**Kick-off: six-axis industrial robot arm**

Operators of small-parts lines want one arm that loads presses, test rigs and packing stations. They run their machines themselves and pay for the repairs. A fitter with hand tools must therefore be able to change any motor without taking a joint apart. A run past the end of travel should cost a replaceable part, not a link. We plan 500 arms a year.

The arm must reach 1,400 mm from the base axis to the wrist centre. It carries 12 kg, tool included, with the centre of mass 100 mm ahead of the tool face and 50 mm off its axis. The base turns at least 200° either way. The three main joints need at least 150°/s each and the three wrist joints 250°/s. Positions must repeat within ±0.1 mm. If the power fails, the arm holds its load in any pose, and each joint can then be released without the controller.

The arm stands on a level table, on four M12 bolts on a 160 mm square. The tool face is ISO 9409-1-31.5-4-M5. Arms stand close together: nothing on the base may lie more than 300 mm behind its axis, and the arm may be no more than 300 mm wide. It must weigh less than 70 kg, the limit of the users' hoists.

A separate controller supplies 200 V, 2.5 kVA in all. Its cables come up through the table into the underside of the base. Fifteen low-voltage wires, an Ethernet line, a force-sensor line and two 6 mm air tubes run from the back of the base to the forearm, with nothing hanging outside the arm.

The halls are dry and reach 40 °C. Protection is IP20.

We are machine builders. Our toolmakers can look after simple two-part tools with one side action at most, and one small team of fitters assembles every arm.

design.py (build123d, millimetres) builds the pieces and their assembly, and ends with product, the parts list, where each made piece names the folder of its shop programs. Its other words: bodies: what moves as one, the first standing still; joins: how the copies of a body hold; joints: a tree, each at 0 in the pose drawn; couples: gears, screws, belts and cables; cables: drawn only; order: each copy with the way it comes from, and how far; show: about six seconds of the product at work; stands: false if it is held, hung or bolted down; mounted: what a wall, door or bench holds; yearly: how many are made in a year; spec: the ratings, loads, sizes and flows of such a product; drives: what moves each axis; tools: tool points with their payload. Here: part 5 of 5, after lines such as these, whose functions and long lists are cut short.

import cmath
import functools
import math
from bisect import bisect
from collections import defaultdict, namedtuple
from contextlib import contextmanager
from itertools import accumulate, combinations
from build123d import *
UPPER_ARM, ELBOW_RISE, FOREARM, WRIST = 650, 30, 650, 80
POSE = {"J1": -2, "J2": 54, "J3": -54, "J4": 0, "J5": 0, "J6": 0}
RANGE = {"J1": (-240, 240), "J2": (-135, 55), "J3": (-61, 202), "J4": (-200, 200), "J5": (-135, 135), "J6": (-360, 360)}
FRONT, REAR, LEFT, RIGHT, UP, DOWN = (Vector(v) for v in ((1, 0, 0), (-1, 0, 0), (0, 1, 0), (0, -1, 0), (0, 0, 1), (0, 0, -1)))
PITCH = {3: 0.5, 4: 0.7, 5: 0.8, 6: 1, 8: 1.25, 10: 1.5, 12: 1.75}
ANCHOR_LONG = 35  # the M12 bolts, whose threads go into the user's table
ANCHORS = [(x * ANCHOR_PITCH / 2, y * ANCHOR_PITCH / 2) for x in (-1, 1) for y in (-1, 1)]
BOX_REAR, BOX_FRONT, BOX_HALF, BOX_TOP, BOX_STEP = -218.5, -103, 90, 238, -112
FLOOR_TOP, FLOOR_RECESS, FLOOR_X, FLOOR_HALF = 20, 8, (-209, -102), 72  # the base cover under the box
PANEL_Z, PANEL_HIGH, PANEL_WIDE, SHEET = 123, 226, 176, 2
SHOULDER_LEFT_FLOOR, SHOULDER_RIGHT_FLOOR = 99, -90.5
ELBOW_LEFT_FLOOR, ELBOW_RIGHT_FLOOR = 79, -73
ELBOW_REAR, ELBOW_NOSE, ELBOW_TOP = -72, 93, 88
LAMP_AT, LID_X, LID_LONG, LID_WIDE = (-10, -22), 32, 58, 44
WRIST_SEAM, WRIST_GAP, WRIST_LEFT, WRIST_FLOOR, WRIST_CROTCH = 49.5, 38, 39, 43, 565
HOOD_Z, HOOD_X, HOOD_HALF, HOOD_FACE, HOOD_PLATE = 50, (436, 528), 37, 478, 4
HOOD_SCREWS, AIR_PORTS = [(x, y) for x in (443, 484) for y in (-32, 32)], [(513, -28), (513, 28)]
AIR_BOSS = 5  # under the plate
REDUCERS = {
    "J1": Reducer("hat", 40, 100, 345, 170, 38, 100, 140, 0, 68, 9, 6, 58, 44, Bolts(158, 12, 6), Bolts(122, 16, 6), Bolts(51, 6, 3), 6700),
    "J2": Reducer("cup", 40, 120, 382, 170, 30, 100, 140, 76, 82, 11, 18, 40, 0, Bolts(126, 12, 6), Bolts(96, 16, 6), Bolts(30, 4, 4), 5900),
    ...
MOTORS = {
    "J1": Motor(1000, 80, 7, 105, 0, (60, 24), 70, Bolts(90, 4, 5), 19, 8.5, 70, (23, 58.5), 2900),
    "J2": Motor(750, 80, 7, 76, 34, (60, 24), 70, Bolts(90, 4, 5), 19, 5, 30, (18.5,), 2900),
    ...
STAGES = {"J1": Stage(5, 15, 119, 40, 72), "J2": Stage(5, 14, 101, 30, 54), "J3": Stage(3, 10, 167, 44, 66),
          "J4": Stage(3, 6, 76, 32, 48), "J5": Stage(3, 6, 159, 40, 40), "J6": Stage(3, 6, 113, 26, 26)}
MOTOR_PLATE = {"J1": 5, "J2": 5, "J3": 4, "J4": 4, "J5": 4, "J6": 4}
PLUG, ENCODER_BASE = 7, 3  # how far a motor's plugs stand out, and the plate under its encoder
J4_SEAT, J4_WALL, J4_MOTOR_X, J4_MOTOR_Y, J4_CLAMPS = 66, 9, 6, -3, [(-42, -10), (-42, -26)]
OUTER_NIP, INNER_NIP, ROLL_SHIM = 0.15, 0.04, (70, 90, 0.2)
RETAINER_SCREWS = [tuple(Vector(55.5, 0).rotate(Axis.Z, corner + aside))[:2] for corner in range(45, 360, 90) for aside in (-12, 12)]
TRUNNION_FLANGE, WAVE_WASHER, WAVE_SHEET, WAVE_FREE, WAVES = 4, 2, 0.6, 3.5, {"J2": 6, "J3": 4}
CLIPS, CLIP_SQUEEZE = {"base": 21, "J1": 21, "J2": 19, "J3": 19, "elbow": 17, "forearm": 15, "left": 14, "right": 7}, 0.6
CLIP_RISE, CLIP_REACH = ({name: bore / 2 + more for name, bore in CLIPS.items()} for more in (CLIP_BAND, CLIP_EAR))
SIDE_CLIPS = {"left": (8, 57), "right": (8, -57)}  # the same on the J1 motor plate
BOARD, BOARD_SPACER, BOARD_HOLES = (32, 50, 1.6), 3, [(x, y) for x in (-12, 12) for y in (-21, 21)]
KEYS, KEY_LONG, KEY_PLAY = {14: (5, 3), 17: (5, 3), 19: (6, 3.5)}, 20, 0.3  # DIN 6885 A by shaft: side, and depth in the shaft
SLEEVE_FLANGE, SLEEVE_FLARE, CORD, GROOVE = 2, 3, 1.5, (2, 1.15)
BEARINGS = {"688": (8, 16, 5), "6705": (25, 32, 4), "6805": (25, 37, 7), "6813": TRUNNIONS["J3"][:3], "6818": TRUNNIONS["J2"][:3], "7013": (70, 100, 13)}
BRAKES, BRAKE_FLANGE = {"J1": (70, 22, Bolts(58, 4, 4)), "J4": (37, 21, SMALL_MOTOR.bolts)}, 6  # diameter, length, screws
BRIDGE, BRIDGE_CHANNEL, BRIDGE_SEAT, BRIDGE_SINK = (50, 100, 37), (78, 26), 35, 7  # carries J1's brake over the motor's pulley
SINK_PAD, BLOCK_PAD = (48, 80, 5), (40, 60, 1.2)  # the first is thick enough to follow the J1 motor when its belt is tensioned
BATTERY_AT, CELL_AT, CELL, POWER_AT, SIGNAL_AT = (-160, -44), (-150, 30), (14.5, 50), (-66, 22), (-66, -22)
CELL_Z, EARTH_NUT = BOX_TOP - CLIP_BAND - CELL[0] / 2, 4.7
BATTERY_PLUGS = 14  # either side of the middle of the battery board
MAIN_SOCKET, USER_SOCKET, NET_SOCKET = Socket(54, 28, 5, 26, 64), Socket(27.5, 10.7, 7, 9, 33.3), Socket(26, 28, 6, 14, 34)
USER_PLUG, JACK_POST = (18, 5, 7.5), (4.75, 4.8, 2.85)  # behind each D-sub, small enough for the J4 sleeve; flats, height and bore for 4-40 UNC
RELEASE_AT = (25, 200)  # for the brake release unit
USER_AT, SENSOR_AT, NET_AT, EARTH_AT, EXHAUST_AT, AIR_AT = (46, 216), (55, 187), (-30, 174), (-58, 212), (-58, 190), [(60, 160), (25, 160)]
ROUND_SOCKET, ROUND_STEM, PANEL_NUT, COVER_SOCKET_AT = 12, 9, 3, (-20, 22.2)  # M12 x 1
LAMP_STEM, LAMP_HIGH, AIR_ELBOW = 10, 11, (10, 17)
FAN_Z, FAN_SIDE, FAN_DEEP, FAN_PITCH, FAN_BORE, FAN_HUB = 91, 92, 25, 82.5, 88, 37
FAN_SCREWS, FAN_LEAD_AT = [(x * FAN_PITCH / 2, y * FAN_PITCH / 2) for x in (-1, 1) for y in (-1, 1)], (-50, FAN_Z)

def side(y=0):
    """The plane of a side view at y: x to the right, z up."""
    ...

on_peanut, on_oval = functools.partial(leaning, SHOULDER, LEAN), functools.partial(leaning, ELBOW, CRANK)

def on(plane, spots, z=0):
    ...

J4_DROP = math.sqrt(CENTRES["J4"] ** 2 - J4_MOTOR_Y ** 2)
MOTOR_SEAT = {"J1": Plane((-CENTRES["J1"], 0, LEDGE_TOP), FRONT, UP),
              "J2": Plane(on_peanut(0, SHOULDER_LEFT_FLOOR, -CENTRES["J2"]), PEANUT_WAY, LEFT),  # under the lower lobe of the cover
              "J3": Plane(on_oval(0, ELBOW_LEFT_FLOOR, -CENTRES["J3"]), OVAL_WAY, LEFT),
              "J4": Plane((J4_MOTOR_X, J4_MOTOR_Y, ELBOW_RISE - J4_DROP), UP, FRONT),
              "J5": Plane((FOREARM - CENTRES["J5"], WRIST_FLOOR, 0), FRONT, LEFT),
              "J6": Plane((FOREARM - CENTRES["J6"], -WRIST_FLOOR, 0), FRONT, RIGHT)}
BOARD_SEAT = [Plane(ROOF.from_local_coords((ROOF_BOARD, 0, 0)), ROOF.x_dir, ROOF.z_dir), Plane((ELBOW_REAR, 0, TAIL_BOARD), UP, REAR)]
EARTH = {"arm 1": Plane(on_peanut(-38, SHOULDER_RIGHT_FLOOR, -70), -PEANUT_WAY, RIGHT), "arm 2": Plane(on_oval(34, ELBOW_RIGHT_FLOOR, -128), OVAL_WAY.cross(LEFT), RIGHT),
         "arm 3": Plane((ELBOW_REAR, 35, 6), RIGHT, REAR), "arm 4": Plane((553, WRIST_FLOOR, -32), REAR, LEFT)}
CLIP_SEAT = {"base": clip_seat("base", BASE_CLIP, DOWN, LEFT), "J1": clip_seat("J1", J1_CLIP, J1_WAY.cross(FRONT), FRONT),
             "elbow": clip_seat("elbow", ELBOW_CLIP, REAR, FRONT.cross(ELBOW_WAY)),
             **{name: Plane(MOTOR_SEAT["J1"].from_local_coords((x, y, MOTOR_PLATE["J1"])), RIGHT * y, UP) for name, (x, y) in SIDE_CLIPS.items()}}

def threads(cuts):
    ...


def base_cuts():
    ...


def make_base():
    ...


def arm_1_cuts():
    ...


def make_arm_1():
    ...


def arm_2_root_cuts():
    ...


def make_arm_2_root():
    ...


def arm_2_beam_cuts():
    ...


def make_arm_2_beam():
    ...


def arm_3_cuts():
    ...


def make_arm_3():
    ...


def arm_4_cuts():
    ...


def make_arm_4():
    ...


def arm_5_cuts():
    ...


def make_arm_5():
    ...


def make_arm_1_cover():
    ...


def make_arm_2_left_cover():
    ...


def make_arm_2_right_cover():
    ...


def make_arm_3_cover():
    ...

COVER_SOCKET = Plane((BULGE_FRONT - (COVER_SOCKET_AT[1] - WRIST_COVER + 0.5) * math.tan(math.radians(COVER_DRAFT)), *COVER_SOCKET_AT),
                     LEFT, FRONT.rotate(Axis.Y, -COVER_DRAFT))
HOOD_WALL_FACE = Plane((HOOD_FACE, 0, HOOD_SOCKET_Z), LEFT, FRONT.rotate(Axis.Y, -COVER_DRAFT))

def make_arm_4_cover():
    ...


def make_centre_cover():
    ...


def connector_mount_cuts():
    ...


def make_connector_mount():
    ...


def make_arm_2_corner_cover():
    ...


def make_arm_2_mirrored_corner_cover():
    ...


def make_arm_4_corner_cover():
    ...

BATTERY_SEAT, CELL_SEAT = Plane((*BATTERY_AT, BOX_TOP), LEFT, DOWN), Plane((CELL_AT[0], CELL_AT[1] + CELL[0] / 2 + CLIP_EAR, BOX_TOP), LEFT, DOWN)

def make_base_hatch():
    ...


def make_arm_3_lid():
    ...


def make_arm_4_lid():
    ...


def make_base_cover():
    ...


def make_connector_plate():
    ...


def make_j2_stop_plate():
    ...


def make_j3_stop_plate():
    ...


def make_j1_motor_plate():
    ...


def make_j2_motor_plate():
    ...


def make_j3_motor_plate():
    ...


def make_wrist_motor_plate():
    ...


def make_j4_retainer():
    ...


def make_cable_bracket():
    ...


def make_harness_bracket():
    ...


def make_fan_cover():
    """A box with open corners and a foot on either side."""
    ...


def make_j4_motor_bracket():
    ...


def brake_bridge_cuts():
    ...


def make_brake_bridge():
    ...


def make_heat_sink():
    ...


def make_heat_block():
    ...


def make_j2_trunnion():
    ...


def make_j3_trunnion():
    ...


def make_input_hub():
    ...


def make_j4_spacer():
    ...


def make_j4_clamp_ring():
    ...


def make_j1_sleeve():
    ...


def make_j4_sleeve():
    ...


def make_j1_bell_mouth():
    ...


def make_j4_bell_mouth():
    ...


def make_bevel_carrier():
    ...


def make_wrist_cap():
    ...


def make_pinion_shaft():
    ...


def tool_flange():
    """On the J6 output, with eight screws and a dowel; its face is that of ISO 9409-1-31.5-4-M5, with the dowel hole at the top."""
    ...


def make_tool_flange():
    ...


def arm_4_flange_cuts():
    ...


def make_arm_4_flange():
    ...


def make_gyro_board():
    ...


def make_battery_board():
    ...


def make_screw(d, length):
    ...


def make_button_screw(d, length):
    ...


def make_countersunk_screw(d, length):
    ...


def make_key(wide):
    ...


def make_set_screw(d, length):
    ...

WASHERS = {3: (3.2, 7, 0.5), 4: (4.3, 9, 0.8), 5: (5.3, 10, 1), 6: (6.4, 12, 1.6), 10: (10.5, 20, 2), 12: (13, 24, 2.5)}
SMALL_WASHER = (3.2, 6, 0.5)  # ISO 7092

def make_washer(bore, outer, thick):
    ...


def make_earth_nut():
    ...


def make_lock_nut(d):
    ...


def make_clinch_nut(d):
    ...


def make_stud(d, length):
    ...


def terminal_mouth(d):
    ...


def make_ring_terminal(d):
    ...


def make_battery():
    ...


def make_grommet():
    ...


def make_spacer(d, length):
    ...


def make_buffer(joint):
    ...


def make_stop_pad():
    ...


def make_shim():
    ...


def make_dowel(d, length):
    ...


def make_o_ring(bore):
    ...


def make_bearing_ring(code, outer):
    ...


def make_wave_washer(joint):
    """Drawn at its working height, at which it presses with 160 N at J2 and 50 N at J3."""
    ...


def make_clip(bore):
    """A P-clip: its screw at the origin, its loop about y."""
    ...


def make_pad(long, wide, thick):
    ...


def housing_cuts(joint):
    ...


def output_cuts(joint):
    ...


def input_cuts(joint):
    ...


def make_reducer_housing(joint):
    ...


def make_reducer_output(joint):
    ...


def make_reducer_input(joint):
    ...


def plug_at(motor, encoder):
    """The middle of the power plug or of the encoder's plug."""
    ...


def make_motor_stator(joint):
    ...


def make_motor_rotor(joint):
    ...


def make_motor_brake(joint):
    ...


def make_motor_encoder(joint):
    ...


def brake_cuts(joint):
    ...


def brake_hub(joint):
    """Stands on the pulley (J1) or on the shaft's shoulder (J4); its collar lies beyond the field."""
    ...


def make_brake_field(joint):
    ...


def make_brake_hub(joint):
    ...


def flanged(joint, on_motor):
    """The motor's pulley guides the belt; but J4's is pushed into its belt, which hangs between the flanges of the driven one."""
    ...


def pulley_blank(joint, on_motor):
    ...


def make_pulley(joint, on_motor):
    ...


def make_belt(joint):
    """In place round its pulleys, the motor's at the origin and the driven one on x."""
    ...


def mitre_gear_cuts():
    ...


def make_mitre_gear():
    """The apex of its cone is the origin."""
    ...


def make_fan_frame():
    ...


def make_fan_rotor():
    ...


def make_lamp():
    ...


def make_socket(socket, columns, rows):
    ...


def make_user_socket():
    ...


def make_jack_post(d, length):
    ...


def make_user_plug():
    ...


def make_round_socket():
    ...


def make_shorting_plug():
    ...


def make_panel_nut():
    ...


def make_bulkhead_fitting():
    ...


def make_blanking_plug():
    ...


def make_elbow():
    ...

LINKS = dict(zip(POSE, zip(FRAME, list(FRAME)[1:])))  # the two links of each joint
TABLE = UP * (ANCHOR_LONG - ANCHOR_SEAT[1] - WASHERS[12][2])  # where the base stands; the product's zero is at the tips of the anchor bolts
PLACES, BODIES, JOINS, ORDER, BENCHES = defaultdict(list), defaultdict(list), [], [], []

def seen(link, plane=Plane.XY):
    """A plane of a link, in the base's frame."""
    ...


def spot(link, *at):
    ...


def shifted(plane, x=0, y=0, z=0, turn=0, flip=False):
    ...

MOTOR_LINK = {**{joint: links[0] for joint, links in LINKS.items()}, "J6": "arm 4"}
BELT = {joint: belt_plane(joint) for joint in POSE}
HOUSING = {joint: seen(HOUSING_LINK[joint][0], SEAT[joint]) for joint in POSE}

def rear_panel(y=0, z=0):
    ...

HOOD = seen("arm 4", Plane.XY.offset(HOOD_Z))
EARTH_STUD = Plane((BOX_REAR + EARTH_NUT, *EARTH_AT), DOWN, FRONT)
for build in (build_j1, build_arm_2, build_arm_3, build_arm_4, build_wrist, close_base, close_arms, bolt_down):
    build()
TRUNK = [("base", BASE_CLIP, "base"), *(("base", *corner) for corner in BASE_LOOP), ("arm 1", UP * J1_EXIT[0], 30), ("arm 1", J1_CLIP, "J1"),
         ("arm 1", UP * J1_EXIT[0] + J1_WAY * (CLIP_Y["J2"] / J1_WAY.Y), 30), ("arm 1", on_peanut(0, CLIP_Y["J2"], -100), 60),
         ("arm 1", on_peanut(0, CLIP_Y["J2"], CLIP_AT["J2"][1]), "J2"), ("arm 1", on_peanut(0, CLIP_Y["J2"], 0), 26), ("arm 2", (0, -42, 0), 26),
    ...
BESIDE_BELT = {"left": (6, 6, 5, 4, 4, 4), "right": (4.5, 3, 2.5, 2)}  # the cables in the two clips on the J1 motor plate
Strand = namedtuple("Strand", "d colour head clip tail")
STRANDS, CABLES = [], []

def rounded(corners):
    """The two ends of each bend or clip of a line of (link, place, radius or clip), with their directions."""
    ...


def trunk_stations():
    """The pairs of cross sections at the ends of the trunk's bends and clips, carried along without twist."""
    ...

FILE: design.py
def bundle(sizes, clip, places=()):
    """Where round strands lie that fill a clip, as complex numbers: they push each other apart, and the lining pushes them in."""
    bore = CLIPS[clip] + CLIP_SQUEEZE
    places = list(places) or [cmath.rect(bore / 2 * math.sqrt((k + 0.5) / len(sizes)), 2.4 * k) for k in range(len(sizes))]
    for _ in range(200):
        for i, j in combinations(range(len(sizes)), 2):
            apart = places[j] - places[i]
            push = apart * max((sizes[i] + sizes[j]) / 2 / abs(apart) - 1, 0) / 2
            places[i], places[j] = places[i] - push, places[j] + push
        places = [place * min(1, (bore - d) / 2 / abs(place)) for place, d in zip(places, sizes)]
    return places


def lead(d, link, *places):
    """A cable on one link, from its first place round the others to its last."""
    places = [Vector(at) for at in places]
    middle = [list(point) for bend in rounded([(link, at, 3.3 * d) for at in places]) for point in bend]
    return [[link, places[0], (places[1] - places[0]).normalized()], *middle, [link, places[-1], (places[-1] - places[-2]).normalized()]]


def cable(*strand):
    """From its head in the base along the trunk, and behind the clip named through its tail."""
    STRANDS.append(Strand(*strand))


def lay(d, colour, through):
    CABLES.append({"d": d, "finish": colour, "through": [[link, TABLE + at, way] for link, at, way in through]})


def lay_trunk():
    strands, places = STRANDS, bundle([strand.d for strand in STRANDS], "base")
    runs, clips = [[] for _ in strands], [name for *_, name in TRUNK if name in CLIPS]
    for (link, _, name), (entry, outlet) in zip(TRUNK, trunk_stations()):
        before, places = places, places if name in CLIPS else bundle([strand.d for strand in strands], clips[0], places)
        for strand, run, *pair in zip(strands, runs, before, places):
            run += [[link, plane.from_local_coords((place.real, place.imag)), plane.z_dir] for plane, place in zip((entry, outlet), pair)]
            if strand.clip == name:
                d, first, last = strand.d, run[0][1], run[-1][1]
                through = lead(d, "base", *strand.head, first + REAR * 16, first)[:-1] + run + lead(d, link, last, last + outlet.z_dir * 4 * d, *strand.tail)[1:]
                lay(d, strand.colour, through)
        if name in clips[:-1]:
            clips.remove(name)
            strands, runs, places = zip(*(row for row in zip(strands, runs, places) if row[0].clip != name))


def to_plug(joint, encoder, way, lead_in=30):
    """The last two places of a cable that enters a motor's plug from a way in the motor's frame."""
    motor, seat = MOTORS[joint], seen(MOTOR_LINK[joint], MOTOR_SEAT[joint])
    mouth = plug_at(motor, encoder) + way * (PLUG if way.Z else motor.frame / 8)
    return [seat.from_local_coords(mouth + way * lead_in), seat.from_local_coords(mouth)]


def pins(at):
    """The heads of the cables that rise from one of the two main sockets."""
    top = FLOOR_RECESS - SHEET + MAIN_SOCKET.deep
    return iter([[(at[0] + x, at[1] + y, z) for z in (top, top + 24)] for x in range(-24, 25, 6) for y in (-7, 7)])


def from_panel(at, deep, lead_out=16):
    """The first two places of a cable behind the connector plate."""
    return [(BOX_REAR - SHEET + deep + x, *at) for x in (0, lead_out)]


def past_belt(clip, k):
    """Through a clip outside the brake bridge, which shields the J1 belt, and from there down under the belt."""
    place, way = bundle(BESIDE_BELT[clip], clip)[k], math.copysign(1, SIDE_CLIPS[clip][1])
    _, y, z = CLIP_SEAT[clip].from_local_coords((-CLIP_REACH[clip], 0, CLIP_RISE[clip])) + (0, place.real, place.imag)
    return [(-180, y, z), (-106 + 0.6 * place.imag, y, z), (-82 + place.imag, way * 48 + place.real, 84 + 0.6 * place.imag)]


def to_terminal(seat, d):
    """The last two places of an earth wire."""
    return [seat.from_local_coords(terminal_mouth(d) + FRONT * reach) for reach in (10, 0)]


def battery_plug(way):
    return [BATTERY_SEAT.from_local_coords((0, way * BATTERY_PLUGS, z)) for z in (BOARD_SPACER + BOARD[2], 21)]


def board_plug(link, seat, below):
    """From inside the link out through the opening below a gyro board, and into its socket."""
    return [*on(seen(link, seat), [(-below, 0)], -24), *on(seen(link, seat), [(-below, 0), (-13, 0)], BOARD_SPACER + BOARD[2] + 1.6)]


def earth_wire(link, clip, *places):
    cable(2.5, "green plastic", next(POWER_PINS), clip, [*(spot(link, at) for at in places), *to_terminal(seen(link, EARTH[link]), 4)])


POWER_PINS, SIGNAL_PINS = pins(POWER_AT), pins(SIGNAL_AT)


def wire_up():
    power, signal, black, grey, blue = POWER_PINS, SIGNAL_PINS, "black rubber", "grey plastic", "blue plastic"
    arm_1, arm_2, arm_3, arm_4 = (functools.partial(spot, f"arm {k}") for k in (1, 2, 3, 4))
    brake = shifted(MOTOR_SEAT["J1"], z=MOTOR_PLATE["J1"] + BRIDGE_SEAT + BRAKES["J1"][1] / 2, turn=-110)
    for d, colour, *places in (
            (6, black, *next(power), *to_plug("J1", False, FRONT, 24)),
            (4, grey, *next(signal), (-100, 30, 48), *to_plug("J1", True, FRONT, 50)),
            (3, black, *next(power), (-104, -50, FAN_Z), (BOX_REAR - 12, *FAN_LEAD_AT), (BOX_REAR - 20, 0.2 - FAN_SIDE / 2, FAN_Z)),
            (3, black, *on(brake, [(BRAKES["J1"][0] / 2 + x, 0) for x in (0, 28)]), *past_belt("right", 1), *next(power)[::-1]),
            (2.5, "green plastic", *to_terminal(EARTH_STUD, 5)[::-1], *past_belt("right", 2), *next(power)[::-1]),
            *((4, black, *from_panel((RELEASE_AT[0], RELEASE_AT[1] + rise), ROUND_STEM, 14 + rise), *past_belt("left", k), *next(power)[::-1])
              for k, rise in ((4, -2.2), (5, 2.2))),
            (2, "red plastic", *battery_plug(-1), (-196, -24, CELL_Z - 4), (-196, CELL_AT[1], CELL_Z), (CELL_AT[0] - CELL[1] / 2, CELL_AT[1], CELL_Z)),
            (2, grey, *battery_plug(1), (-125, -66, 208), (-125, -78, 190), (-186, -78, 184), *past_belt("right", 3), *next(signal)[::-1])):  # slack to lift the hatch
        lay(d, colour, lead(d, "base", *places))
    for k, (at, (x, y)) in enumerate(zip(AIR_AT, AIR_PORTS)):
        z = HOOD_Z - AIR_BOSS - AIR_ELBOW[0]
        cable(6, blue, [*from_panel(at, ROUND_STEM - 6, 21), *past_belt("left", k)], "forearm",
              [arm_4(456, 0.85 * y, z - 3), arm_4(480, y, z), arm_4(x - AIR_ELBOW[1] + 6, y, z)])
    socket = COVER_SOCKET.from_local_coords((0, 0, -ROUND_STEM))
    x, y, z = socket.X, WRIST_SEAM + socket.Z, -socket.Y
    deep = USER_SOCKET.deep + USER_PLUG[2]
    plug = [HOOD.from_local_coords(at) for at in on(HOOD_WALL_FACE, [(0, -30), (0, -USER_PLUG[1] / 2)], USER_PLUG[2] / 2 - deep)]
    cable(5, black, [*from_panel(USER_AT, deep), *past_belt("left", 2)], "forearm", [arm_4(437, 0, 30), *plug])
    cable(4.5, blue, [*from_panel(NET_AT, NET_SOCKET.deep, 13), *past_belt("right", 0)], "forearm",
          [arm_4(436, 7, -34), arm_4(510, 7, -34), arm_4(510, y, -32), arm_4(510, y, z), arm_4(x, y, z)])
    cable(4, grey, [*from_panel(SENSOR_AT, ROUND_STEM), *past_belt("left", 3)], "forearm",
          [arm_4(436, -12, -34), arm_4(478, -12, -34), arm_4(478, 3 - y, -32), arm_4(510, -y, -z), arm_4(x, -y, -z)])
    earth_wire("arm 4", "forearm", (430, 0, -36), (529, 0, -36))
    for joint, d, clip in (("J6", 4, "forearm"), ("J5", 4, "forearm"), ("J4", 4, "elbow"), ("J3", 5, "J3"), ("J2", 6, "J1")):
        for encoder in (False, True):
            entry = {"J4": (FRONT, 11.5 + 12 * encoder), "J3": (DOWN, 120 - 47 * encoder), "J2": (DOWN, 121 - 65 * encoder)}
            tail = to_plug(joint, encoder, *entry.get(joint, (UP if encoder else REAR, 16)))
            if clip == "forearm":  # straight along the motors
                _, y, z = seen("arm 4").to_local_coords(tail[0])
                tail[:-1 - encoder] = [arm_4(440, y, z)]
            elif joint == "J4":  # a service loop, and in under the bracket's tongue
                x = seen("arm 3").to_local_coords(tail[0]).X
                tail[:0] = [arm_3(-4, -12, 62), arm_3(-44, 4, 62), arm_3(x, 10, 15)]
            elif joint == "J3":  # back through the cheek's window
                tail.insert(0, arm_2(on_oval(plug_at(MOTORS[joint], encoder).Y, seen("arm 2").to_local_coords(tail[0]).Y, -84)))
            cable(3.5 if encoder else d, grey if encoder else black, next(signal if encoder else power), clip, tail)
        if joint == "J4":
            cable(2.5, black, next(power), clip, [arm_3(14, -9, 8), arm_3(24, -34, 0), arm_3(24, -34, -22), arm_3(24, J4_MOTOR_Y - BRAKES["J4"][0] / 2, ELBOW_RISE - J4_DROP)])
            cable(2.5, black, next(power), clip, [arm_3(*LAMP_AT, 62), arm_3(*LAMP_AT, ELBOW_TOP - LAMP_STEM)])
            cable(3, grey, next(signal), clip, [arm_3(-38, 2, 22), *board_plug("arm 3", BOARD_SEAT[1], 46)])
            earth_wire("arm 3", clip, (-20, 13, 24), (-56, 13, 6))
        elif joint == "J3":
            earth_wire("arm 2", clip, on_oval(-32, ELBOW_RIGHT_FLOOR - 10, -94), on_oval(-32, ELBOW_RIGHT_FLOOR - 10, -128), on_oval(-2, ELBOW_RIGHT_FLOOR - 9, -128))
    earth_wire("arm 1", "J1", on_peanut(-25, -78, -150), on_peanut(-32, SHOULDER_RIGHT_FLOOR - 16, -128))
    cable(3, grey, next(signal), "J1", [arm_1(-4, -68, 356), arm_1(-45, -45, 360), *board_plug("arm 1", BOARD_SEAT[0], 31)])
    lay_trunk()


wire_up()


# ---- The pieces
WHITE, STEEL, ALLOY = "#eceef4", "steel C45", "aluminium 6061-T6"
MADE = [("aluminium A356", f"{WHITE} paint", "Base, Arm 1, Arm 2 root, Arm 2 beam, Arm 3, Arm 4, Centre cover, Connector mount, Arm 2 corner cover, "
                                             "Arm 2 mirrored corner cover, Arm 4 corner cover"),
        ("aluminium A356", "#12308f paint", "Arm 5"),
        ("ABS V0", f"{WHITE} plastic", "Arm 1 cover, Arm 2 left cover, Arm 2 right cover, Arm 3 cover, Arm 4 cover"),
        ("steel DC01", f"{WHITE} paint", "Base hatch, Arm 3 lid, Arm 4 lid"),
        ("steel DC01", "zinc steel", "Base cover, Cable bracket, Harness bracket"),
        ("mild steel S235", "zinc steel", "J2 stop plate, J3 stop plate, J1 motor plate, J2 motor plate, J3 motor plate, Wrist motor plate"),
        ("mild steel S235", f"{WHITE} paint", "J4 retainer"),
        ("stainless steel 304", "stainless steel", "Connector plate, Fan cover"),
        ("aluminium 6063-T6", "aluminium", "Heat sink, Heat block"),
        (ALLOY, "aluminium", "J1 sleeve, J1 bell mouth, J4 bell mouth, J4 motor bracket, Brake bridge, Wrist cap"),
        (STEEL, "blackened steel", "J2 trunnion, J3 trunnion, Input hub, J4 spacer, J4 sleeve, J4 clamp ring, Bevel carrier, Pinion shaft"),
        (STEEL, f"{WHITE} paint", "Arm 4 flange"),
        (STEEL, "nickel", "Tool flange"),
        ("FR4", "green plastic", "Gyro board, Battery board")]


def made_pieces():
    cuts = {"Base": base_cuts(), "Arm 1": arm_1_cuts(), "Arm 2 root": arm_2_root_cuts(), "Arm 2 beam": arm_2_beam_cuts(), "Arm 3": arm_3_cuts(),
            "Arm 4": arm_4_cuts(), "Arm 5": arm_5_cuts(), "Connector mount": connector_mount_cuts(), "Tool flange": tool_flange().cuts,
            "Arm 4 flange": arm_4_flange_cuts(), "Brake bridge": brake_bridge_cuts()}
    return {name: {"folder": name.lower().replace(" ", "_"), "material": material, "finish": finish, **({"threads": threads(cuts[name])} if name in cuts else {})}
            for material, finish, names in MADE for name in names.split(", ")}


def unit(name, material, finish, grams, cuts=(), **more):
    return {"bought": name, "material": material, "finish": finish, "grams": round(grams, 1), **({"threads": threads(cuts)} if threads(cuts) else {}), **more}


def stem(d, pitch, length, male=True):
    return [{"male": male, "d": d, "pitch": pitch, "from": [0, 0, 0], "to": [0, 0, -length]}]


def drive_units():
    pieces = {}
    for joint, gear in REDUCERS.items():
        motor, stage, short = MOTORS[joint], STAGES[joint], "Wrist" if joint in ("J5", "J6") else joint
        series = "hollow " * bool(gear.bore) + "high-torque " * (joint in ("J1", "J2")) + gear.kind
        name = f"strain wave reducer, {series} type, size {gear.size}, {gear.ratio}:1, {gear.rated} N m, housed with {'crossed roller bearing and ' * (joint != 'J4')}lip seals"
        pieces |= {f"{joint} reducer housing": unit(name, "steel", "blackened steel", 0.5 * gear.grams, housing_cuts(joint)),
                   f"{joint} reducer output": unit(name, "steel", "steel", 0.38 * gear.grams, output_cuts(joint)),
                   f"{joint} wave generator": unit(name, "steel", "steel", 0.12 * gear.grams, input_cuts(joint))}
        name = f"AC servo motor 200 V {motor.watts} W, {motor.frame} frame, 17-bit absolute encoder{', 24 V holding brake' * bool(motor.brake)}"
        name += f", shaft to order: {motor.shaft} x {motor.reach} with a shoulder and {'keyway' if motor.keys else 'two flats'}"
        pieces |= {f"{short} motor stator": unit(name, "steel", "black paint", (0.56 if motor.brake else 0.72) * motor.grams),
                   f"{short} motor rotor": unit(name, "steel", "steel", 0.24 * motor.grams),
                   f"{short} motor encoder": unit(name, "PBT", "dark red plastic", 0.04 * motor.grams)}
        if motor.brake:
            pieces[f"{short} motor brake"] = unit(name, "steel", "dark grey paint", 0.16 * motor.grams)
        else:
            torque, grams = {"J1": (3.2, 560), "J4": (0.48, 160)}[joint]
            name = f"spring-applied servo brake, {motor.frame} frame, {torque} N m, 24 V, bore {motor.shaft}"
            pieces |= {f"{joint} brake field": unit(name, "steel", "zinc steel", 0.85 * grams, brake_cuts(joint)),
                       f"{joint} brake hub": unit(name, "steel", "steel", 0.15 * grams, brake_hub(joint).cuts)}
        for part, on_motor, teeth in (("motor pulley", True, stage.driver), ("pulley", False, stage.driven)):
            blank = pulley_blank(joint, on_motor)
            bore = blank.bore[-1][0]
            fixing = f"hub with {'keyway and ' * (bore in KEYS)}two set screws" if threads(blank.cuts) else "spigot and screw holes"
            name = f"timing pulley HTD {stage.pitch}M, {teeth} teeth, {stage.width} mm belt{', flanged' * flanged(joint, on_motor)}, finished bore {bore}, {fixing}"
            pieces[f"{joint} {part}"] = {"bought": name, "material": "aluminium", "finish": "aluminium", "threads": threads(blank.cuts)}
        pieces[f"{joint} belt"] = {"bought": f"timing belt {stage.pitch}M, {stage.width} wide, endless, {stage.pitch * stage.teeth} long, {stage.teeth} teeth",
                                   "material": "rubber", "finish": "black rubber", "flexible": True}
    return pieces


def standard_parts():
    pieces, norms = {}, {"Screw": "ISO4762", "Button screw": "ISO7380", "Set screw": "ISO4026", "Washer": "ISO7089", "Dowel": "ISO2338",
                         "Lock nut": "ISO10511", "Clinch nut": "CLINCH", "Countersunk screw": "ISO10642"}
    for name in PLACES:
        kind, _, size = name.rpartition(" ")
        if kind in norms:
            pieces[name] = {"bought": f"{norms[kind]} {size}"} | ({"finish": "zinc steel"} if size == "M10x30" else {})
        elif kind == "Sealed screw":
            pieces[name] = {"bought": f"ISO4762 {size} sealant-coated"}
        elif kind == "Stud":  # pressed in before the hatch is painted
            pieces[name] = {"bought": f"STUD {size}", "finish": f"{WHITE} paint"}
        elif kind == "Ring terminal":
            pieces[name] = {"bought": f"bare ring terminal {2.5 if size == 'M4' else 4} mm2, {size}", "material": "copper, tinned", "finish": "tin"}
        elif kind == "Harness clip":
            pieces[name] = unit(f"P-clip {size} mm, band 12 wide, rubber-lined steel, M4", "steel", "zinc steel", 0.6 * int(size))
        elif kind == "Jack post":
            pieces[name] = unit(f"D-sub jack post 4-40 UNC, stud {size}", "brass", "nickel", 1, threads=stem(3, PITCH[3], int(size[-1])))
        elif kind == "Key":
            pieces[name] = {"bought": f"parallel key DIN 6885 A {size}", "material": STEEL, "finish": "steel"}
        elif kind == "O-ring":
            pieces[name] = {"bought": f"ORING {size}x{CORD}", "material": "rubber NBR"}
        elif kind == "Spacer":
            pieces[name] = {"bought": f"aluminium round spacer {size}, plain", "material": "aluminium", "finish": "aluminium"}
    # The nuts in the connector plate are the hardened kind that is made for stainless sheet.
    pieces["Clinch nut M3"] |= {"material": "stainless steel 420", "finish": "stainless steel"}
    for code, (bore, outer, wide) in BEARINGS.items():
        name = f"BEARING {code}" if code in ("688", "6805") else f"thin section ball bearing {code}, {bore} x {outer} x {wide}, sealed, clearance C3"
        if code == "7013":
            name = f"crossed roller bearing {bore} x {outer} x {wide}, split inner ring, sealed, static rating 27.7 kN"
        pieces |= {f"Bearing {code} {part} ring": {"bought": name, "material": "bearing steel", "finish": "ground steel"} for part in ("outer", "inner")}
    return pieces


def fittings():
    fan, barrel = "axial fan 92 x 92 x 25, 24 V, 87 m3/h", stem(ROUND_SOCKET, 1, ROUND_STEM)
    return {"Mitre gear": unit("mitre gear, module 1, 20 teeth, bore 8, case-hardened", "steel", "steel", 15, mitre_gear_cuts()),
            "Shim": unit("shim ring 8 x 10.5 x 0.5", "steel", "steel", 0.2),
            "J4 shim": unit("shim ring DIN 988 70 x 90 x 0.2", "steel", "steel", 3.9),
            "Small washer M3": unit("small washer ISO 7092, 3.2 x 6 x 0.5, 300 HV", "steel", "steel", 0.1),
            "J2 wave washer": unit(f"wave spring washer 97.6 x 90.2 x {WAVE_SHEET}, free height {WAVE_FREE}", "spring steel", "bright steel", 5, flexible=True),
            "J3 wave washer": unit(f"wave spring washer 69.6 x 65.2 x {WAVE_SHEET}, free height {WAVE_FREE}", "spring steel", "bright steel", 2.2, flexible=True),
            "Battery": unit("primary lithium cell ER14505, 3.6 V 2.4 Ah, with protection fuse, lead and plug", "steel", "purple plastic", 19),
            "Battery clip": unit("P-clip 14.5 mm, band 12 wide, rubber-lined steel, M4", "steel", "zinc steel", 9),
            "J2 buffer": unit("cast urethane stop block 24 x 12 x 30, 75 Shore D, with a steel-cored ear for M4", "rubber", "dark grey rubber", 13),
            "J3 buffer": unit("cast urethane stop block 17 x 9 x 19, 75 Shore D, with a steel-cored ear for M3", "rubber", "dark grey rubber", 5),
            "Stop pad": unit("cast urethane stop block 48 x 24 x 16, 90 Shore A, with two steel-cored ears for M4", "rubber", "dark grey rubber", 30),
            "J1 thermal pad": unit("thermal pad 48 x 80 x 5, 5 W/m K, self-adhesive", "rubber", "grey rubber", 55),
            "J2 thermal pad": unit("thermal pad 40 x 60 x 1.2, 3 W/m K, self-adhesive", "rubber", "grey rubber", 8),
            "Fan frame": unit(fan, "pbt, glass-filled", "black plastic", 50),
            "Fan rotor": unit(fan, "pbt, glass-filled", "dark grey plastic", 34),
            "Lamp": unit("indicator lamp, orange dome, 24 V 20 mA, M8 stem, with lead and plug", "PC", "orange plastic", 6, threads=stem(8, PITCH[8], LAMP_STEM)),
            "Power socket": unit("rectangular power socket, 42 pins and earth bar, 250 V 10 A", "PBT", "black plastic", 70),
            "Signal socket": unit("rectangular signal socket, 50 pins, 50 V 2 A", "PBT", "grey plastic", 60),
            "User socket": unit("D-sub socket, 15 pins, 30 V 1 A, with a latching 2 mm header behind", "PBT", "black plastic", 9),
            "User plug": unit("latching crimp plug, 16 poles in two rows, 2 mm pitch, 1 A", "PA6", "white plastic", 0.8),
            "Ethernet panel socket": unit("Ethernet panel socket RJ45, Cat 5e", "PBT", "black plastic", 20),
            "Ethernet socket": unit("Ethernet socket M12, 8 pins, Cat 5e, with bezel", "PBT", "black plastic", 8, threads=barrel),
            "Sensor socket": unit("force sensor socket M12, 6 pins, 30 V, with bezel", "PBT", "black plastic", 8, threads=barrel),
            "Brake release socket": unit("socket M12, 17 pins, 30 V 1.5 A, with bezel", "PBT", "black plastic", 8, threads=barrel + stem(ROUND_SOCKET, 1, -6)),
            "Shorting plug": unit("shorting plug M12, 17 pins", "PBT", "black plastic", 7, threads=stem(ROUND_SOCKET, 1, -6.5, False)),
            "Panel nut": unit("panel nut M12 x 1", "brass", "nickel", 1.5, threads=stem(ROUND_SOCKET, 1, -PANEL_NUT, False)),
            "Bulkhead fitting": unit("push-in bulkhead union, 6 mm tube, M12 x 1, 10 bar", "brass", "nickel", 18, threads=barrel),
            "Air elbow": unit("compact push-in elbow M5, 6 mm tube, swivelling, 10 bar", "PBT", "white plastic", 4, threads=stem(5, PITCH[5], 4)),
            "Earth nut": {"bought": "ISO4032 M5"},
            "Grommet": unit("rubber grommet, 3 mm cable, 5.5 hole, 2 mm panel", "rubber", "black rubber", 0.2),
            "Blanking plug": unit("snap-in hole plug 12 mm", "PA6", "black plastic", 0.5, flexible=True)}


def copies(name, piece):
    return [Pos(TABLE) * place * piece for place in PLACES[name]]


# ---- Motion
def hinge(name, link, plane, moves=None):
    return {"name": name, "type": "hinge", "on": link, "moves": moves or name, "at": TABLE + plane.origin, "axis": plane.z_dir}


def mechanism():
    """Each axis turns its reducer's input, and that through a belt its motor's rotor; J6 has the mitre pair between."""
    joints, couples = [hinge("fan rotor", "base", rear_panel(0, FAN_Z))], []
    for joint, (parent, child) in LINKS.items():
        gear, inlet, rotor = REDUCERS[joint], f"{joint} input", f"{joint} rotor"
        axis = shifted(HOUSING[joint], flip=joint == "J1")
        joints += [hinge(joint, parent, axis, child) | {"range": [end - POSE[joint] for end in RANGE[joint]]}, hinge(inlet, parent, axis), hinge(rotor, MOTOR_LINK[joint], BELT[joint])]
        couples.append({"follows": inlet, "drive": joint, "ratio": gear.ratio + 1 if joint == "J4" else -gear.ratio, "unit": True,
                        "between": [f"{joint} wave generator-1", f"{joint} reducer {'housing' if joint == 'J1' else 'output'}-1"]})
        if joint == "J6":
            joints.append(hinge("J6 pinion", parent, seen(parent, side())))
            couples.append({"follows": "J6 pinion", "drive": inlet, "ratio": -1, "between": ["Mitre gear-2", "Mitre gear-1"]})
        couples.append({"follows": rotor, "drive": "J6 pinion" if joint == "J6" else inlet, "between": [f"{joint} motor pulley-1", f"{joint} pulley-1"], "belt": f"{joint} belt-1"})
    return joints, couples


def drive(joint, rated, peak, speed):
    name, copy = ("Wrist", int(joint[1]) - 4) if joint in ("J5", "J6") else (joint, 1)
    return {"joint": joint, "by": [f"{name} motor {part}-{copy}" for part in ("stator", "rotor")], "rated": rated, "peak": peak, "speed": speed, "brake": True}


def move(seconds, *angles):
    return {"move": {joint: angle - POSE[joint] for joint, angle in zip(POSE, angles)}, "seconds": seconds}


def plain(value):
    """Vectors as lists, throughout."""
    if isinstance(value, dict):
        return {key: plain(item) for key, item in value.items()}
    return [plain(item) for item in value] if isinstance(value, (list, tuple, Vector)) else round(value, 6) if isinstance(value, float) else value


if __name__ == "__main__":
    assembly = Compound(children=[
        *copies("Base", make_base()),  # Base
        *copies("Arm 1", make_arm_1()),  # Arm 1
        *copies("Arm 2 root", make_arm_2_root()),  # Arm 2 root
        *copies("Arm 2 beam", make_arm_2_beam()),  # Arm 2 beam
        *copies("Arm 3", make_arm_3()),  # Arm 3
        *copies("Arm 4", make_arm_4()),  # Arm 4
        *copies("Centre cover", make_centre_cover()),  # Centre cover
        *copies("Connector mount", make_connector_mount()),  # Connector mount
        *copies("Arm 2 corner cover", make_arm_2_corner_cover()),  # Arm 2 corner cover
        *copies("Arm 2 mirrored corner cover", make_arm_2_mirrored_corner_cover()),  # Arm 2 mirrored corner cover
        *copies("Arm 4 corner cover", make_arm_4_corner_cover()),  # Arm 4 corner cover
        *copies("Arm 5", make_arm_5()),  # Arm 5
        *copies("Arm 1 cover", make_arm_1_cover()),  # Arm 1 cover
        *copies("Arm 2 left cover", make_arm_2_left_cover()),  # Arm 2 left cover
        *copies("Arm 2 right cover", make_arm_2_right_cover()),  # Arm 2 right cover
        *copies("Arm 3 cover", make_arm_3_cover()),  # Arm 3 cover
        *copies("Arm 4 cover", make_arm_4_cover()),  # Arm 4 cover
        *copies("Base hatch", make_base_hatch()),  # Base hatch
        *copies("Arm 3 lid", make_arm_3_lid()),  # Arm 3 lid
        *copies("Arm 4 lid", make_arm_4_lid()),  # Arm 4 lid
        *copies("Base cover", make_base_cover()),  # Base cover
        *copies("Cable bracket", make_cable_bracket()),  # Cable bracket
        *copies("Harness bracket", make_harness_bracket()),  # Harness bracket
        *copies("J2 stop plate", make_j2_stop_plate()),  # J2 stop plate
        *copies("J3 stop plate", make_j3_stop_plate()),  # J3 stop plate
        *copies("J1 motor plate", make_j1_motor_plate()),  # J1 motor plate
        *copies("J2 motor plate", make_j2_motor_plate()),  # J2 motor plate
        *copies("J3 motor plate", make_j3_motor_plate()),  # J3 motor plate
        *copies("Wrist motor plate", make_wrist_motor_plate()),  # Wrist motor plate
        *copies("J4 retainer", make_j4_retainer()),  # J4 retainer
        *copies("Connector plate", make_connector_plate()),  # Connector plate
        *copies("Fan cover", make_fan_cover()),  # Fan cover
        *copies("Heat sink", make_heat_sink()),  # Heat sink
        *copies("Heat block", make_heat_block()),  # Heat block
        *copies("J1 sleeve", make_j1_sleeve()),  # J1 sleeve
        *copies("J1 bell mouth", make_j1_bell_mouth()),  # J1 bell mouth
        *copies("J4 bell mouth", make_j4_bell_mouth()),  # J4 bell mouth
        *copies("J4 motor bracket", make_j4_motor_bracket()),  # J4 motor bracket
        *copies("Brake bridge", make_brake_bridge()),  # Brake bridge
        *copies("Wrist cap", make_wrist_cap()),  # Wrist cap
        *copies("J2 trunnion", make_j2_trunnion()),  # J2 trunnion
        *copies("J3 trunnion", make_j3_trunnion()),  # J3 trunnion
        *copies("Input hub", make_input_hub()),  # Input hub
        *copies("J4 spacer", make_j4_spacer()),  # J4 spacer
        *copies("J4 sleeve", make_j4_sleeve()),  # J4 sleeve
        *copies("J4 clamp ring", make_j4_clamp_ring()),  # J4 clamp ring
        *copies("Bevel carrier", make_bevel_carrier()),  # Bevel carrier

        *copies("Pinion shaft", make_pinion_shaft()),  # Pinion shaft
        *copies("Arm 4 flange", make_arm_4_flange()),  # Arm 4 flange
        *copies("Tool flange", make_tool_flange()),  # Tool flange
        *copies("Gyro board", make_gyro_board()),  # Gyro board
        *copies("Battery board", make_battery_board()),  # Battery board
        *copies("J1 belt", make_belt("J1")),  # J1 belt
        *copies("J1 brake field", make_brake_field("J1")),  # J1 brake field
        *copies("J1 brake hub", make_brake_hub("J1")),  # J1 brake hub
        *copies("J1 motor encoder", make_motor_encoder("J1")),  # J1 motor encoder
        *copies("J1 motor pulley", make_pulley("J1", True)),  # J1 motor pulley
        *copies("J1 motor rotor", make_motor_rotor("J1")),  # J1 motor rotor
        *copies("J1 motor stator", make_motor_stator("J1")),  # J1 motor stator
        *copies("J1 pulley", make_pulley("J1", False)),  # J1 pulley
        *copies("J1 reducer housing", make_reducer_housing("J1")),  # J1 reducer housing
        *copies("J1 reducer output", make_reducer_output("J1")),  # J1 reducer output
        *copies("J1 wave generator", make_reducer_input("J1")),  # J1 wave generator
        *copies("J2 belt", make_belt("J2")),  # J2 belt
        *copies("J2 buffer", make_buffer("J2")),  # J2 buffer
        *copies("J2 motor brake", make_motor_brake("J2")),  # J2 motor brake
        *copies("J2 motor encoder", make_motor_encoder("J2")),  # J2 motor encoder
        *copies("J2 motor pulley", make_pulley("J2", True)),  # J2 motor pulley
        *copies("J2 motor rotor", make_motor_rotor("J2")),  # J2 motor rotor
        *copies("J2 motor stator", make_motor_stator("J2")),  # J2 motor stator
        *copies("J2 pulley", make_pulley("J2", False)),  # J2 pulley
        *copies("J2 reducer housing", make_reducer_housing("J2")),  # J2 reducer housing
        *copies("J2 reducer output", make_reducer_output("J2")),  # J2 reducer output
        *copies("J2 wave generator", make_reducer_input("J2")),  # J2 wave generator
        *copies("J2 wave washer", make_wave_washer("J2")),  # J2 wave washer
        *copies("J3 belt", make_belt("J3")),  # J3 belt
        *copies("J3 buffer", make_buffer("J3")),  # J3 buffer
        *copies("J3 motor brake", make_motor_brake("J3")),  # J3 motor brake
        *copies("J3 motor encoder", make_motor_encoder("J3")),  # J3 motor encoder
        *copies("J3 motor pulley", make_pulley("J3", True)),  # J3 motor pulley
        *copies("J3 motor rotor", make_motor_rotor("J3")),  # J3 motor rotor
        *copies("J3 motor stator", make_motor_stator("J3")),  # J3 motor stator
        *copies("J3 pulley", make_pulley("J3", False)),  # J3 pulley
        *copies("J3 reducer housing", make_reducer_housing("J3")),  # J3 reducer housing
        *copies("J3 reducer output", make_reducer_output("J3")),  # J3 reducer output
        *copies("J3 wave generator", make_reducer_input("J3")),  # J3 wave generator
        *copies("J3 wave washer", make_wave_washer("J3")),  # J3 wave washer
        *copies("J4 belt", make_belt("J4")),  # J4 belt
        *copies("J4 brake field", make_brake_field("J4")),  # J4 brake field
        *copies("J4 brake hub", make_brake_hub("J4")),  # J4 brake hub
        *copies("J4 motor encoder", make_motor_encoder("J4")),  # J4 motor encoder
        *copies("J4 motor pulley", make_pulley("J4", True)),  # J4 motor pulley
        *copies("J4 motor rotor", make_motor_rotor("J4")),  # J4 motor rotor
        *copies("J4 motor stator", make_motor_stator("J4")),  # J4 motor stator
        *copies("J4 pulley", make_pulley("J4", False)),  # J4 pulley
        *copies("J4 reducer housing", make_reducer_housing("J4")),  # J4 reducer housing
        *copies("J4 reducer output", make_reducer_output("J4")),  # J4 reducer output
        *copies("J4 wave generator", make_reducer_input("J4")),  # J4 wave generator
        *copies("J5 belt", make_belt("J5")),  # J5 belt
        *copies("J5 motor pulley", make_pulley("J5", True)),  # J5 motor pulley
        *copies("J5 pulley", make_pulley("J5", False)),  # J5 pulley
        *copies("J5 reducer housing", make_reducer_housing("J5")),  # J5 reducer housing
        *copies("J5 reducer output", make_reducer_output("J5")),  # J5 reducer output
        *copies("J5 wave generator", make_reducer_input("J5")),  # J5 wave generator
        *copies("J6 belt", make_belt("J6")),  # J6 belt
        *copies("J6 motor pulley", make_pulley("J6", True)),  # J6 motor pulley
        *copies("J6 pulley", make_pulley("J6", False)),  # J6 pulley
        *copies("J6 reducer housing", make_reducer_housing("J6")),  # J6 reducer housing
        *copies("J6 reducer output", make_reducer_output("J6")),  # J6 reducer output
        *copies("J6 wave generator", make_reducer_input("J6")),  # J6 wave generator
        *copies("Wrist motor brake", make_motor_brake("J5")),  # Wrist motor brake
        *copies("Wrist motor encoder", make_motor_encoder("J5")),  # Wrist motor encoder
        *copies("Wrist motor rotor", make_motor_rotor("J5")),  # Wrist motor rotor
        *copies("Wrist motor stator", make_motor_stator("J5")),  # Wrist motor stator
        *copies("Bearing 688 inner ring", make_bearing_ring("688", False)),  # Bearing 688 inner ring
        *copies("Bearing 688 outer ring", make_bearing_ring("688", True)),  # Bearing 688 outer ring
        *copies("Bearing 6705 inner ring", make_bearing_ring("6705", False)),  # Bearing 6705 inner ring
        *copies("Bearing 6705 outer ring", make_bearing_ring("6705", True)),  # Bearing 6705 outer ring
        *copies("Bearing 6805 inner ring", make_bearing_ring("6805", False)),  # Bearing 6805 inner ring
        *copies("Bearing 6805 outer ring", make_bearing_ring("6805", True)),  # Bearing 6805 outer ring
        *copies("Bearing 6813 inner ring", make_bearing_ring("6813", False)),  # Bearing 6813 inner ring
        *copies("Bearing 6813 outer ring", make_bearing_ring("6813", True)),  # Bearing 6813 outer ring
        *copies("Bearing 6818 inner ring", make_bearing_ring("6818", False)),  # Bearing 6818 inner ring
        *copies("Bearing 6818 outer ring", make_bearing_ring("6818", True)),  # Bearing 6818 outer ring
        *copies("Bearing 7013 inner ring", make_bearing_ring("7013", False)),  # Bearing 7013 inner ring
        *copies("Bearing 7013 outer ring", make_bearing_ring("7013", True)),  # Bearing 7013 outer ring
        *copies("Mitre gear", make_mitre_gear()),  # Mitre gear
        *copies("Shim", make_shim()),  # Shim
        *copies("J4 shim", make_washer(*ROLL_SHIM)),  # J4 shim
        *copies("Battery", make_battery()),  # Battery
        *copies("Battery clip", make_clip(CELL[0])),  # Battery clip
        *copies("Stop pad", make_stop_pad()),  # Stop pad
        *copies("J1 thermal pad", make_pad(*SINK_PAD)),  # J1 thermal pad
        *copies("J2 thermal pad", make_pad(*BLOCK_PAD)),  # J2 thermal pad
        *copies("Fan frame", make_fan_frame()),  # Fan frame
        *copies("Fan rotor", make_fan_rotor()),  # Fan rotor
        *copies("Lamp", make_lamp()),  # Lamp
        *copies("Power socket", make_socket(MAIN_SOCKET, 7, 6)),  # Power socket
        *copies("Signal socket", make_socket(MAIN_SOCKET, 10, 5)),  # Signal socket
        *copies("User socket", make_user_socket()),  # User socket
        *copies("Ethernet panel socket", make_socket(NET_SOCKET, 1, 1)),  # Ethernet panel socket
        *copies("Ethernet socket", make_round_socket()),  # Ethernet socket
        *copies("Sensor socket", make_round_socket()),  # Sensor socket
        *copies("Brake release socket", make_round_socket()),  # Brake release socket
        *copies("Shorting plug", make_shorting_plug()),  # Shorting plug
        *copies("Panel nut", make_panel_nut()),  # Panel nut
        *copies("Bulkhead fitting", make_bulkhead_fitting()),  # Bulkhead fitting
        *copies("Air elbow", make_elbow()),  # Air elbow
        *copies("Earth nut", make_earth_nut()),  # Earth nut
        *copies("Grommet", make_grommet()),  # Grommet
        *copies("Blanking plug", make_blanking_plug()),  # Blanking plug
        *copies("User plug", make_user_plug()),  # User plug
        *copies("Button screw M3x6", make_button_screw(3, 6)),  # Button screw M3x6
        *copies("Button screw M3x8", make_button_screw(3, 8)),  # Button screw M3x8
        *copies("Button screw M4x8", make_button_screw(4, 8)),  # Button screw M4x8
        *copies("Button screw M4x10", make_button_screw(4, 10)),  # Button screw M4x10
        *copies("Clinch nut M3", make_clinch_nut(3)),  # Clinch nut M3
        *copies("Clinch nut M4", make_clinch_nut(4)),  # Clinch nut M4
        *copies("Countersunk screw M4x12", make_countersunk_screw(4, 12)),  # Countersunk screw M4x12
        *copies("Countersunk screw M6x20", make_countersunk_screw(6, 20)),  # Countersunk screw M6x20
        *copies("Dowel 4x8", make_dowel(4, 8)),  # Dowel 4x8
        *copies("Dowel 4x12", make_dowel(4, 12)),  # Dowel 4x12
        *copies("Dowel 5x8", make_dowel(5, 8)),  # Dowel 5x8
        *copies("Dowel 6x14", make_dowel(6, 14)),  # Dowel 6x14
        *copies("Harness clip 7", make_clip(7)),  # Harness clip 7
        *copies("Harness clip 14", make_clip(14)),  # Harness clip 14
        *copies("Harness clip 15", make_clip(15)),  # Harness clip 15
        *copies("Harness clip 17", make_clip(17)),  # Harness clip 17
        *copies("Harness clip 19", make_clip(19)),  # Harness clip 19
        *copies("Harness clip 21", make_clip(21)),  # Harness clip 21
        *copies("Jack post M3x6", make_jack_post(3, 6)),  # Jack post M3x6
        *copies("Jack post M3x8", make_jack_post(3, 8)),  # Jack post M3x8
        *copies("Key 5x5x20", make_key(5)),  # Key 5x5x20
        *copies("Key 6x6x20", make_key(6)),  # Key 6x6x20
        *copies("Lock nut M3", make_lock_nut(3)),  # Lock nut M3
        *copies("Lock nut M4", make_lock_nut(4)),  # Lock nut M4
        *copies("O-ring 62", make_o_ring(62)),  # O-ring 62
        *copies("O-ring 66", make_o_ring(66)),  # O-ring 66
        *copies("O-ring 104", make_o_ring(104)),  # O-ring 104
        *copies("O-ring 108", make_o_ring(108)),  # O-ring 108
        *copies("O-ring 132", make_o_ring(132)),  # O-ring 132
        *copies("O-ring 138", make_o_ring(138)),  # O-ring 138
        *copies("Ring terminal M4", make_ring_terminal(4)),  # Ring terminal M4
        *copies("Ring terminal M5", make_ring_terminal(5)),  # Ring terminal M5
        *copies("Screw M3x6", make_screw(3, 6)),  # Screw M3x6
        *copies("Screw M3x8", make_screw(3, 8)),  # Screw M3x8
        *copies("Screw M3x10", make_screw(3, 10)),  # Screw M3x10
        *copies("Screw M3x12", make_screw(3, 12)),  # Screw M3x12
        *copies("Screw M3x16", make_screw(3, 16)),  # Screw M3x16
        *copies("Screw M3x20", make_screw(3, 20)),  # Screw M3x20
        *copies("Screw M3x30", make_screw(3, 30)),  # Screw M3x30
        *copies("Screw M4x6", make_screw(4, 6)),  # Screw M4x6
        *copies("Screw M4x8", make_screw(4, 8)),  # Screw M4x8
        *copies("Screw M4x10", make_screw(4, 10)),  # Screw M4x10
        *copies("Screw M4x12", make_screw(4, 12)),  # Screw M4x12
        *copies("Screw M4x14", make_screw(4, 14)),  # Screw M4x14
        *copies("Screw M4x25", make_screw(4, 25)),  # Screw M4x25
        *copies("Screw M4x30", make_screw(4, 30)),  # Screw M4x30
        *copies("Screw M4x35", make_screw(4, 35)),  # Screw M4x35
        *copies("Screw M5x12", make_screw(5, 12)),  # Screw M5x12
        *copies("Screw M5x16", make_screw(5, 16)),  # Screw M5x16
        *copies("Screw M5x25", make_screw(5, 25)),  # Screw M5x25
        *copies("Screw M6x20", make_screw(6, 20)),  # Screw M6x20
        *copies("Screw M6x25", make_screw(6, 25)),  # Screw M6x25
        *copies("Screw M6x35", make_screw(6, 35)),  # Screw M6x35
        *copies("Screw M6x50", make_screw(6, 50)),  # Screw M6x50
        *copies("Screw M8x25", make_screw(8, 25)),  # Screw M8x25
        *copies("Screw M10x30", make_screw(10, 30)),  # Screw M10x30
        *copies("Screw M12x35", make_screw(12, 35)),  # Screw M12x35
        *copies("Sealed screw M3x10", make_screw(3, 10)),  # Sealed screw M3x10
        *copies("Sealed screw M5x14", make_screw(5, 14)),  # Sealed screw M5x14
        *copies("Set screw M3x4", make_set_screw(3, 4)),  # Set screw M3x4
        *copies("Set screw M4x4", make_set_screw(4, 4)),  # Set screw M4x4
        *copies("Set screw M5x6", make_set_screw(5, 6)),  # Set screw M5x6
        *copies("Small washer M3", make_washer(*SMALL_WASHER)),  # Small washer M3
        *copies("Spacer M3x3", make_spacer(3, 3)),  # Spacer M3x3
        *copies("Spacer M4x5", make_spacer(4, 5)),  # Spacer M4x5
        *copies("Spacer M4x15", make_spacer(4, 15)),  # Spacer M4x15
        *copies("Spacer M5x10", make_spacer(5, 10)),  # Spacer M5x10
        *copies("Stud M3x12", make_stud(3, 12)),  # Stud M3x12
        *copies("Stud M4x10", make_stud(4, 10)),  # Stud M4x10
        *copies("Washer M3", make_washer(*WASHERS[3])),  # Washer M3
        *copies("Washer M4", make_washer(*WASHERS[4])),  # Washer M4
        *copies("Washer M5", make_washer(*WASHERS[5])),  # Washer M5
        *copies("Washer M6", make_washer(*WASHERS[6])),  # Washer M6
        *copies("Washer M10", make_washer(*WASHERS[10])),  # Washer M10
        *copies("Washer M12", make_washer(*WASHERS[12])),  # Washer M12
    ])

JOINTS, COUPLES = mechanism()
ANCHOR_BOLTS = [f"Screw M12x{ANCHOR_LONG}-{k + 1}" for k in range(len(ANCHORS))]
TOOL_POINT = TABLE + spot("arm 6", WRIST, 0, 0)
product = plain({
    "name": "Six-axis industrial robot arm, 12 kg, 1400 mm",
    "yearly": 500,
    "pieces": made_pieces() | drive_units() | standard_parts() | fittings(),
    "bodies": BODIES,
    "joins": JOINS,
    # The ranges are the controller's limits. It also limits J2 and J3 together, which keeps the forearm off base and table
    "joints": JOINTS,
    "couples": COUPLES,
    # torques: the lower of what the motor gives through its gearing at 70% efficiency and of what the reducer bears; J3's driver limits its peak
    "drives": [drive("J1", 345, 738, 200), drive("J2", 360, 800, 167), drive("J3", 160, 353, 200),
               drive("J4", 34, 74, 300), drive("J5", 28, 57, 360), drive("J6", 11, 23, 720) | {"with": "J5"}],
    "tools": [{"on": "Tool flange-1", "at": TOOL_POINT, "payload_kg": 12}],
    # The controller stands in a cabinet of its own. Its two-channel stop circuit cuts the motor and brake rails, and the brakes fall in.
    #   It has the mains breaker, the drivers' current limits and a fuse in the 24 V and 5 V rails. Its two cables come up through the table.
    # Power socket: six servo drivers, 200 V three-phase with earth, each through a black cable to its motor. Rated / peak current:
    #   J1 5.7 / 16 A and J2 4.4 / 13 A (1.25 mm2), J3 2.7 / 8 A (0.75 mm2), J4, J5 and J6 1.4 / 4 A (0.3 mm2); J1 and J2 have two pins a phase.
    # Power socket: from its earth bar a green wire runs to the earth stud of the base and to the earth screw of each of arms 1 to 4.
    # Power socket: 24 V 2.5 A. Six brake outputs of 0.25 to 0.45 A, two cores each, in the motor's cable or, for J1 and J4, in their own;
    #   the fan (0.12 A) and the lamp (0.02 A, on with the motors) have a two-core cable each.
    # Brake release socket: one cable brings the six switched outputs to pins 1 to 6; the shorting plug bridges them to pins 7 to 12, from which a second
    #   leads back to the coils' cores behind the power socket. The coils' common return is on pins 13 and 14, one core in each cable.
    #   A hand unit with its own 24 V, in the plug's place, feeds one of pins 7 to 12 against that return and so opens a brake without the controller.
    # Signal socket: 5 V 1 A and the serial lines, through a grey cable to each of the six encoders and the two gyro boards;
    #   the battery under the hatch feeds 3.6 V and 0.15 mA through its board into the encoders' cables, which keeps their turn counts.
    # Connector plate to forearm: 15 user wires (30 V 1 A), Cat 5e, the force sensor's line and two air tubes (5.9 bar).
    # The harness passes through the loops of the J1 and J4 belts; to change one of these, the harness's nearer end is unplugged and drawn back.
    #   Its plugs pass the J4 sleeve one by one; the D-subs stay on their panels.
    "cables": CABLES,
    "order": ORDER,
    "show": [move(1.5, -60, -20, -10, 0, -60, 0), move(0.6, -60, -42, -18, 0, -30, 0), move(0.6, -60, -20, -10, 0, -60, 0),
             move(1.5, 70, -10, 5, 90, 80, 200), move(0.8, 70, -42, -18, 0, -30, -170), move(1.5, *POSE.values())],
    "stands": False,
    "mounted": ["Base-1", *ANCHOR_BOLTS],
    "spec": {"grams": 63000, "volts": 200, "watts": 2500, "ip": 20, "mates": [["Tool flange-1", "PCD 31.5"], ["Base-1", "holes 160"]],
             "loads": [{"on": "Tool flange-1", "newtons": 118, "way": DOWN, "at": TOOL_POINT}]},
})
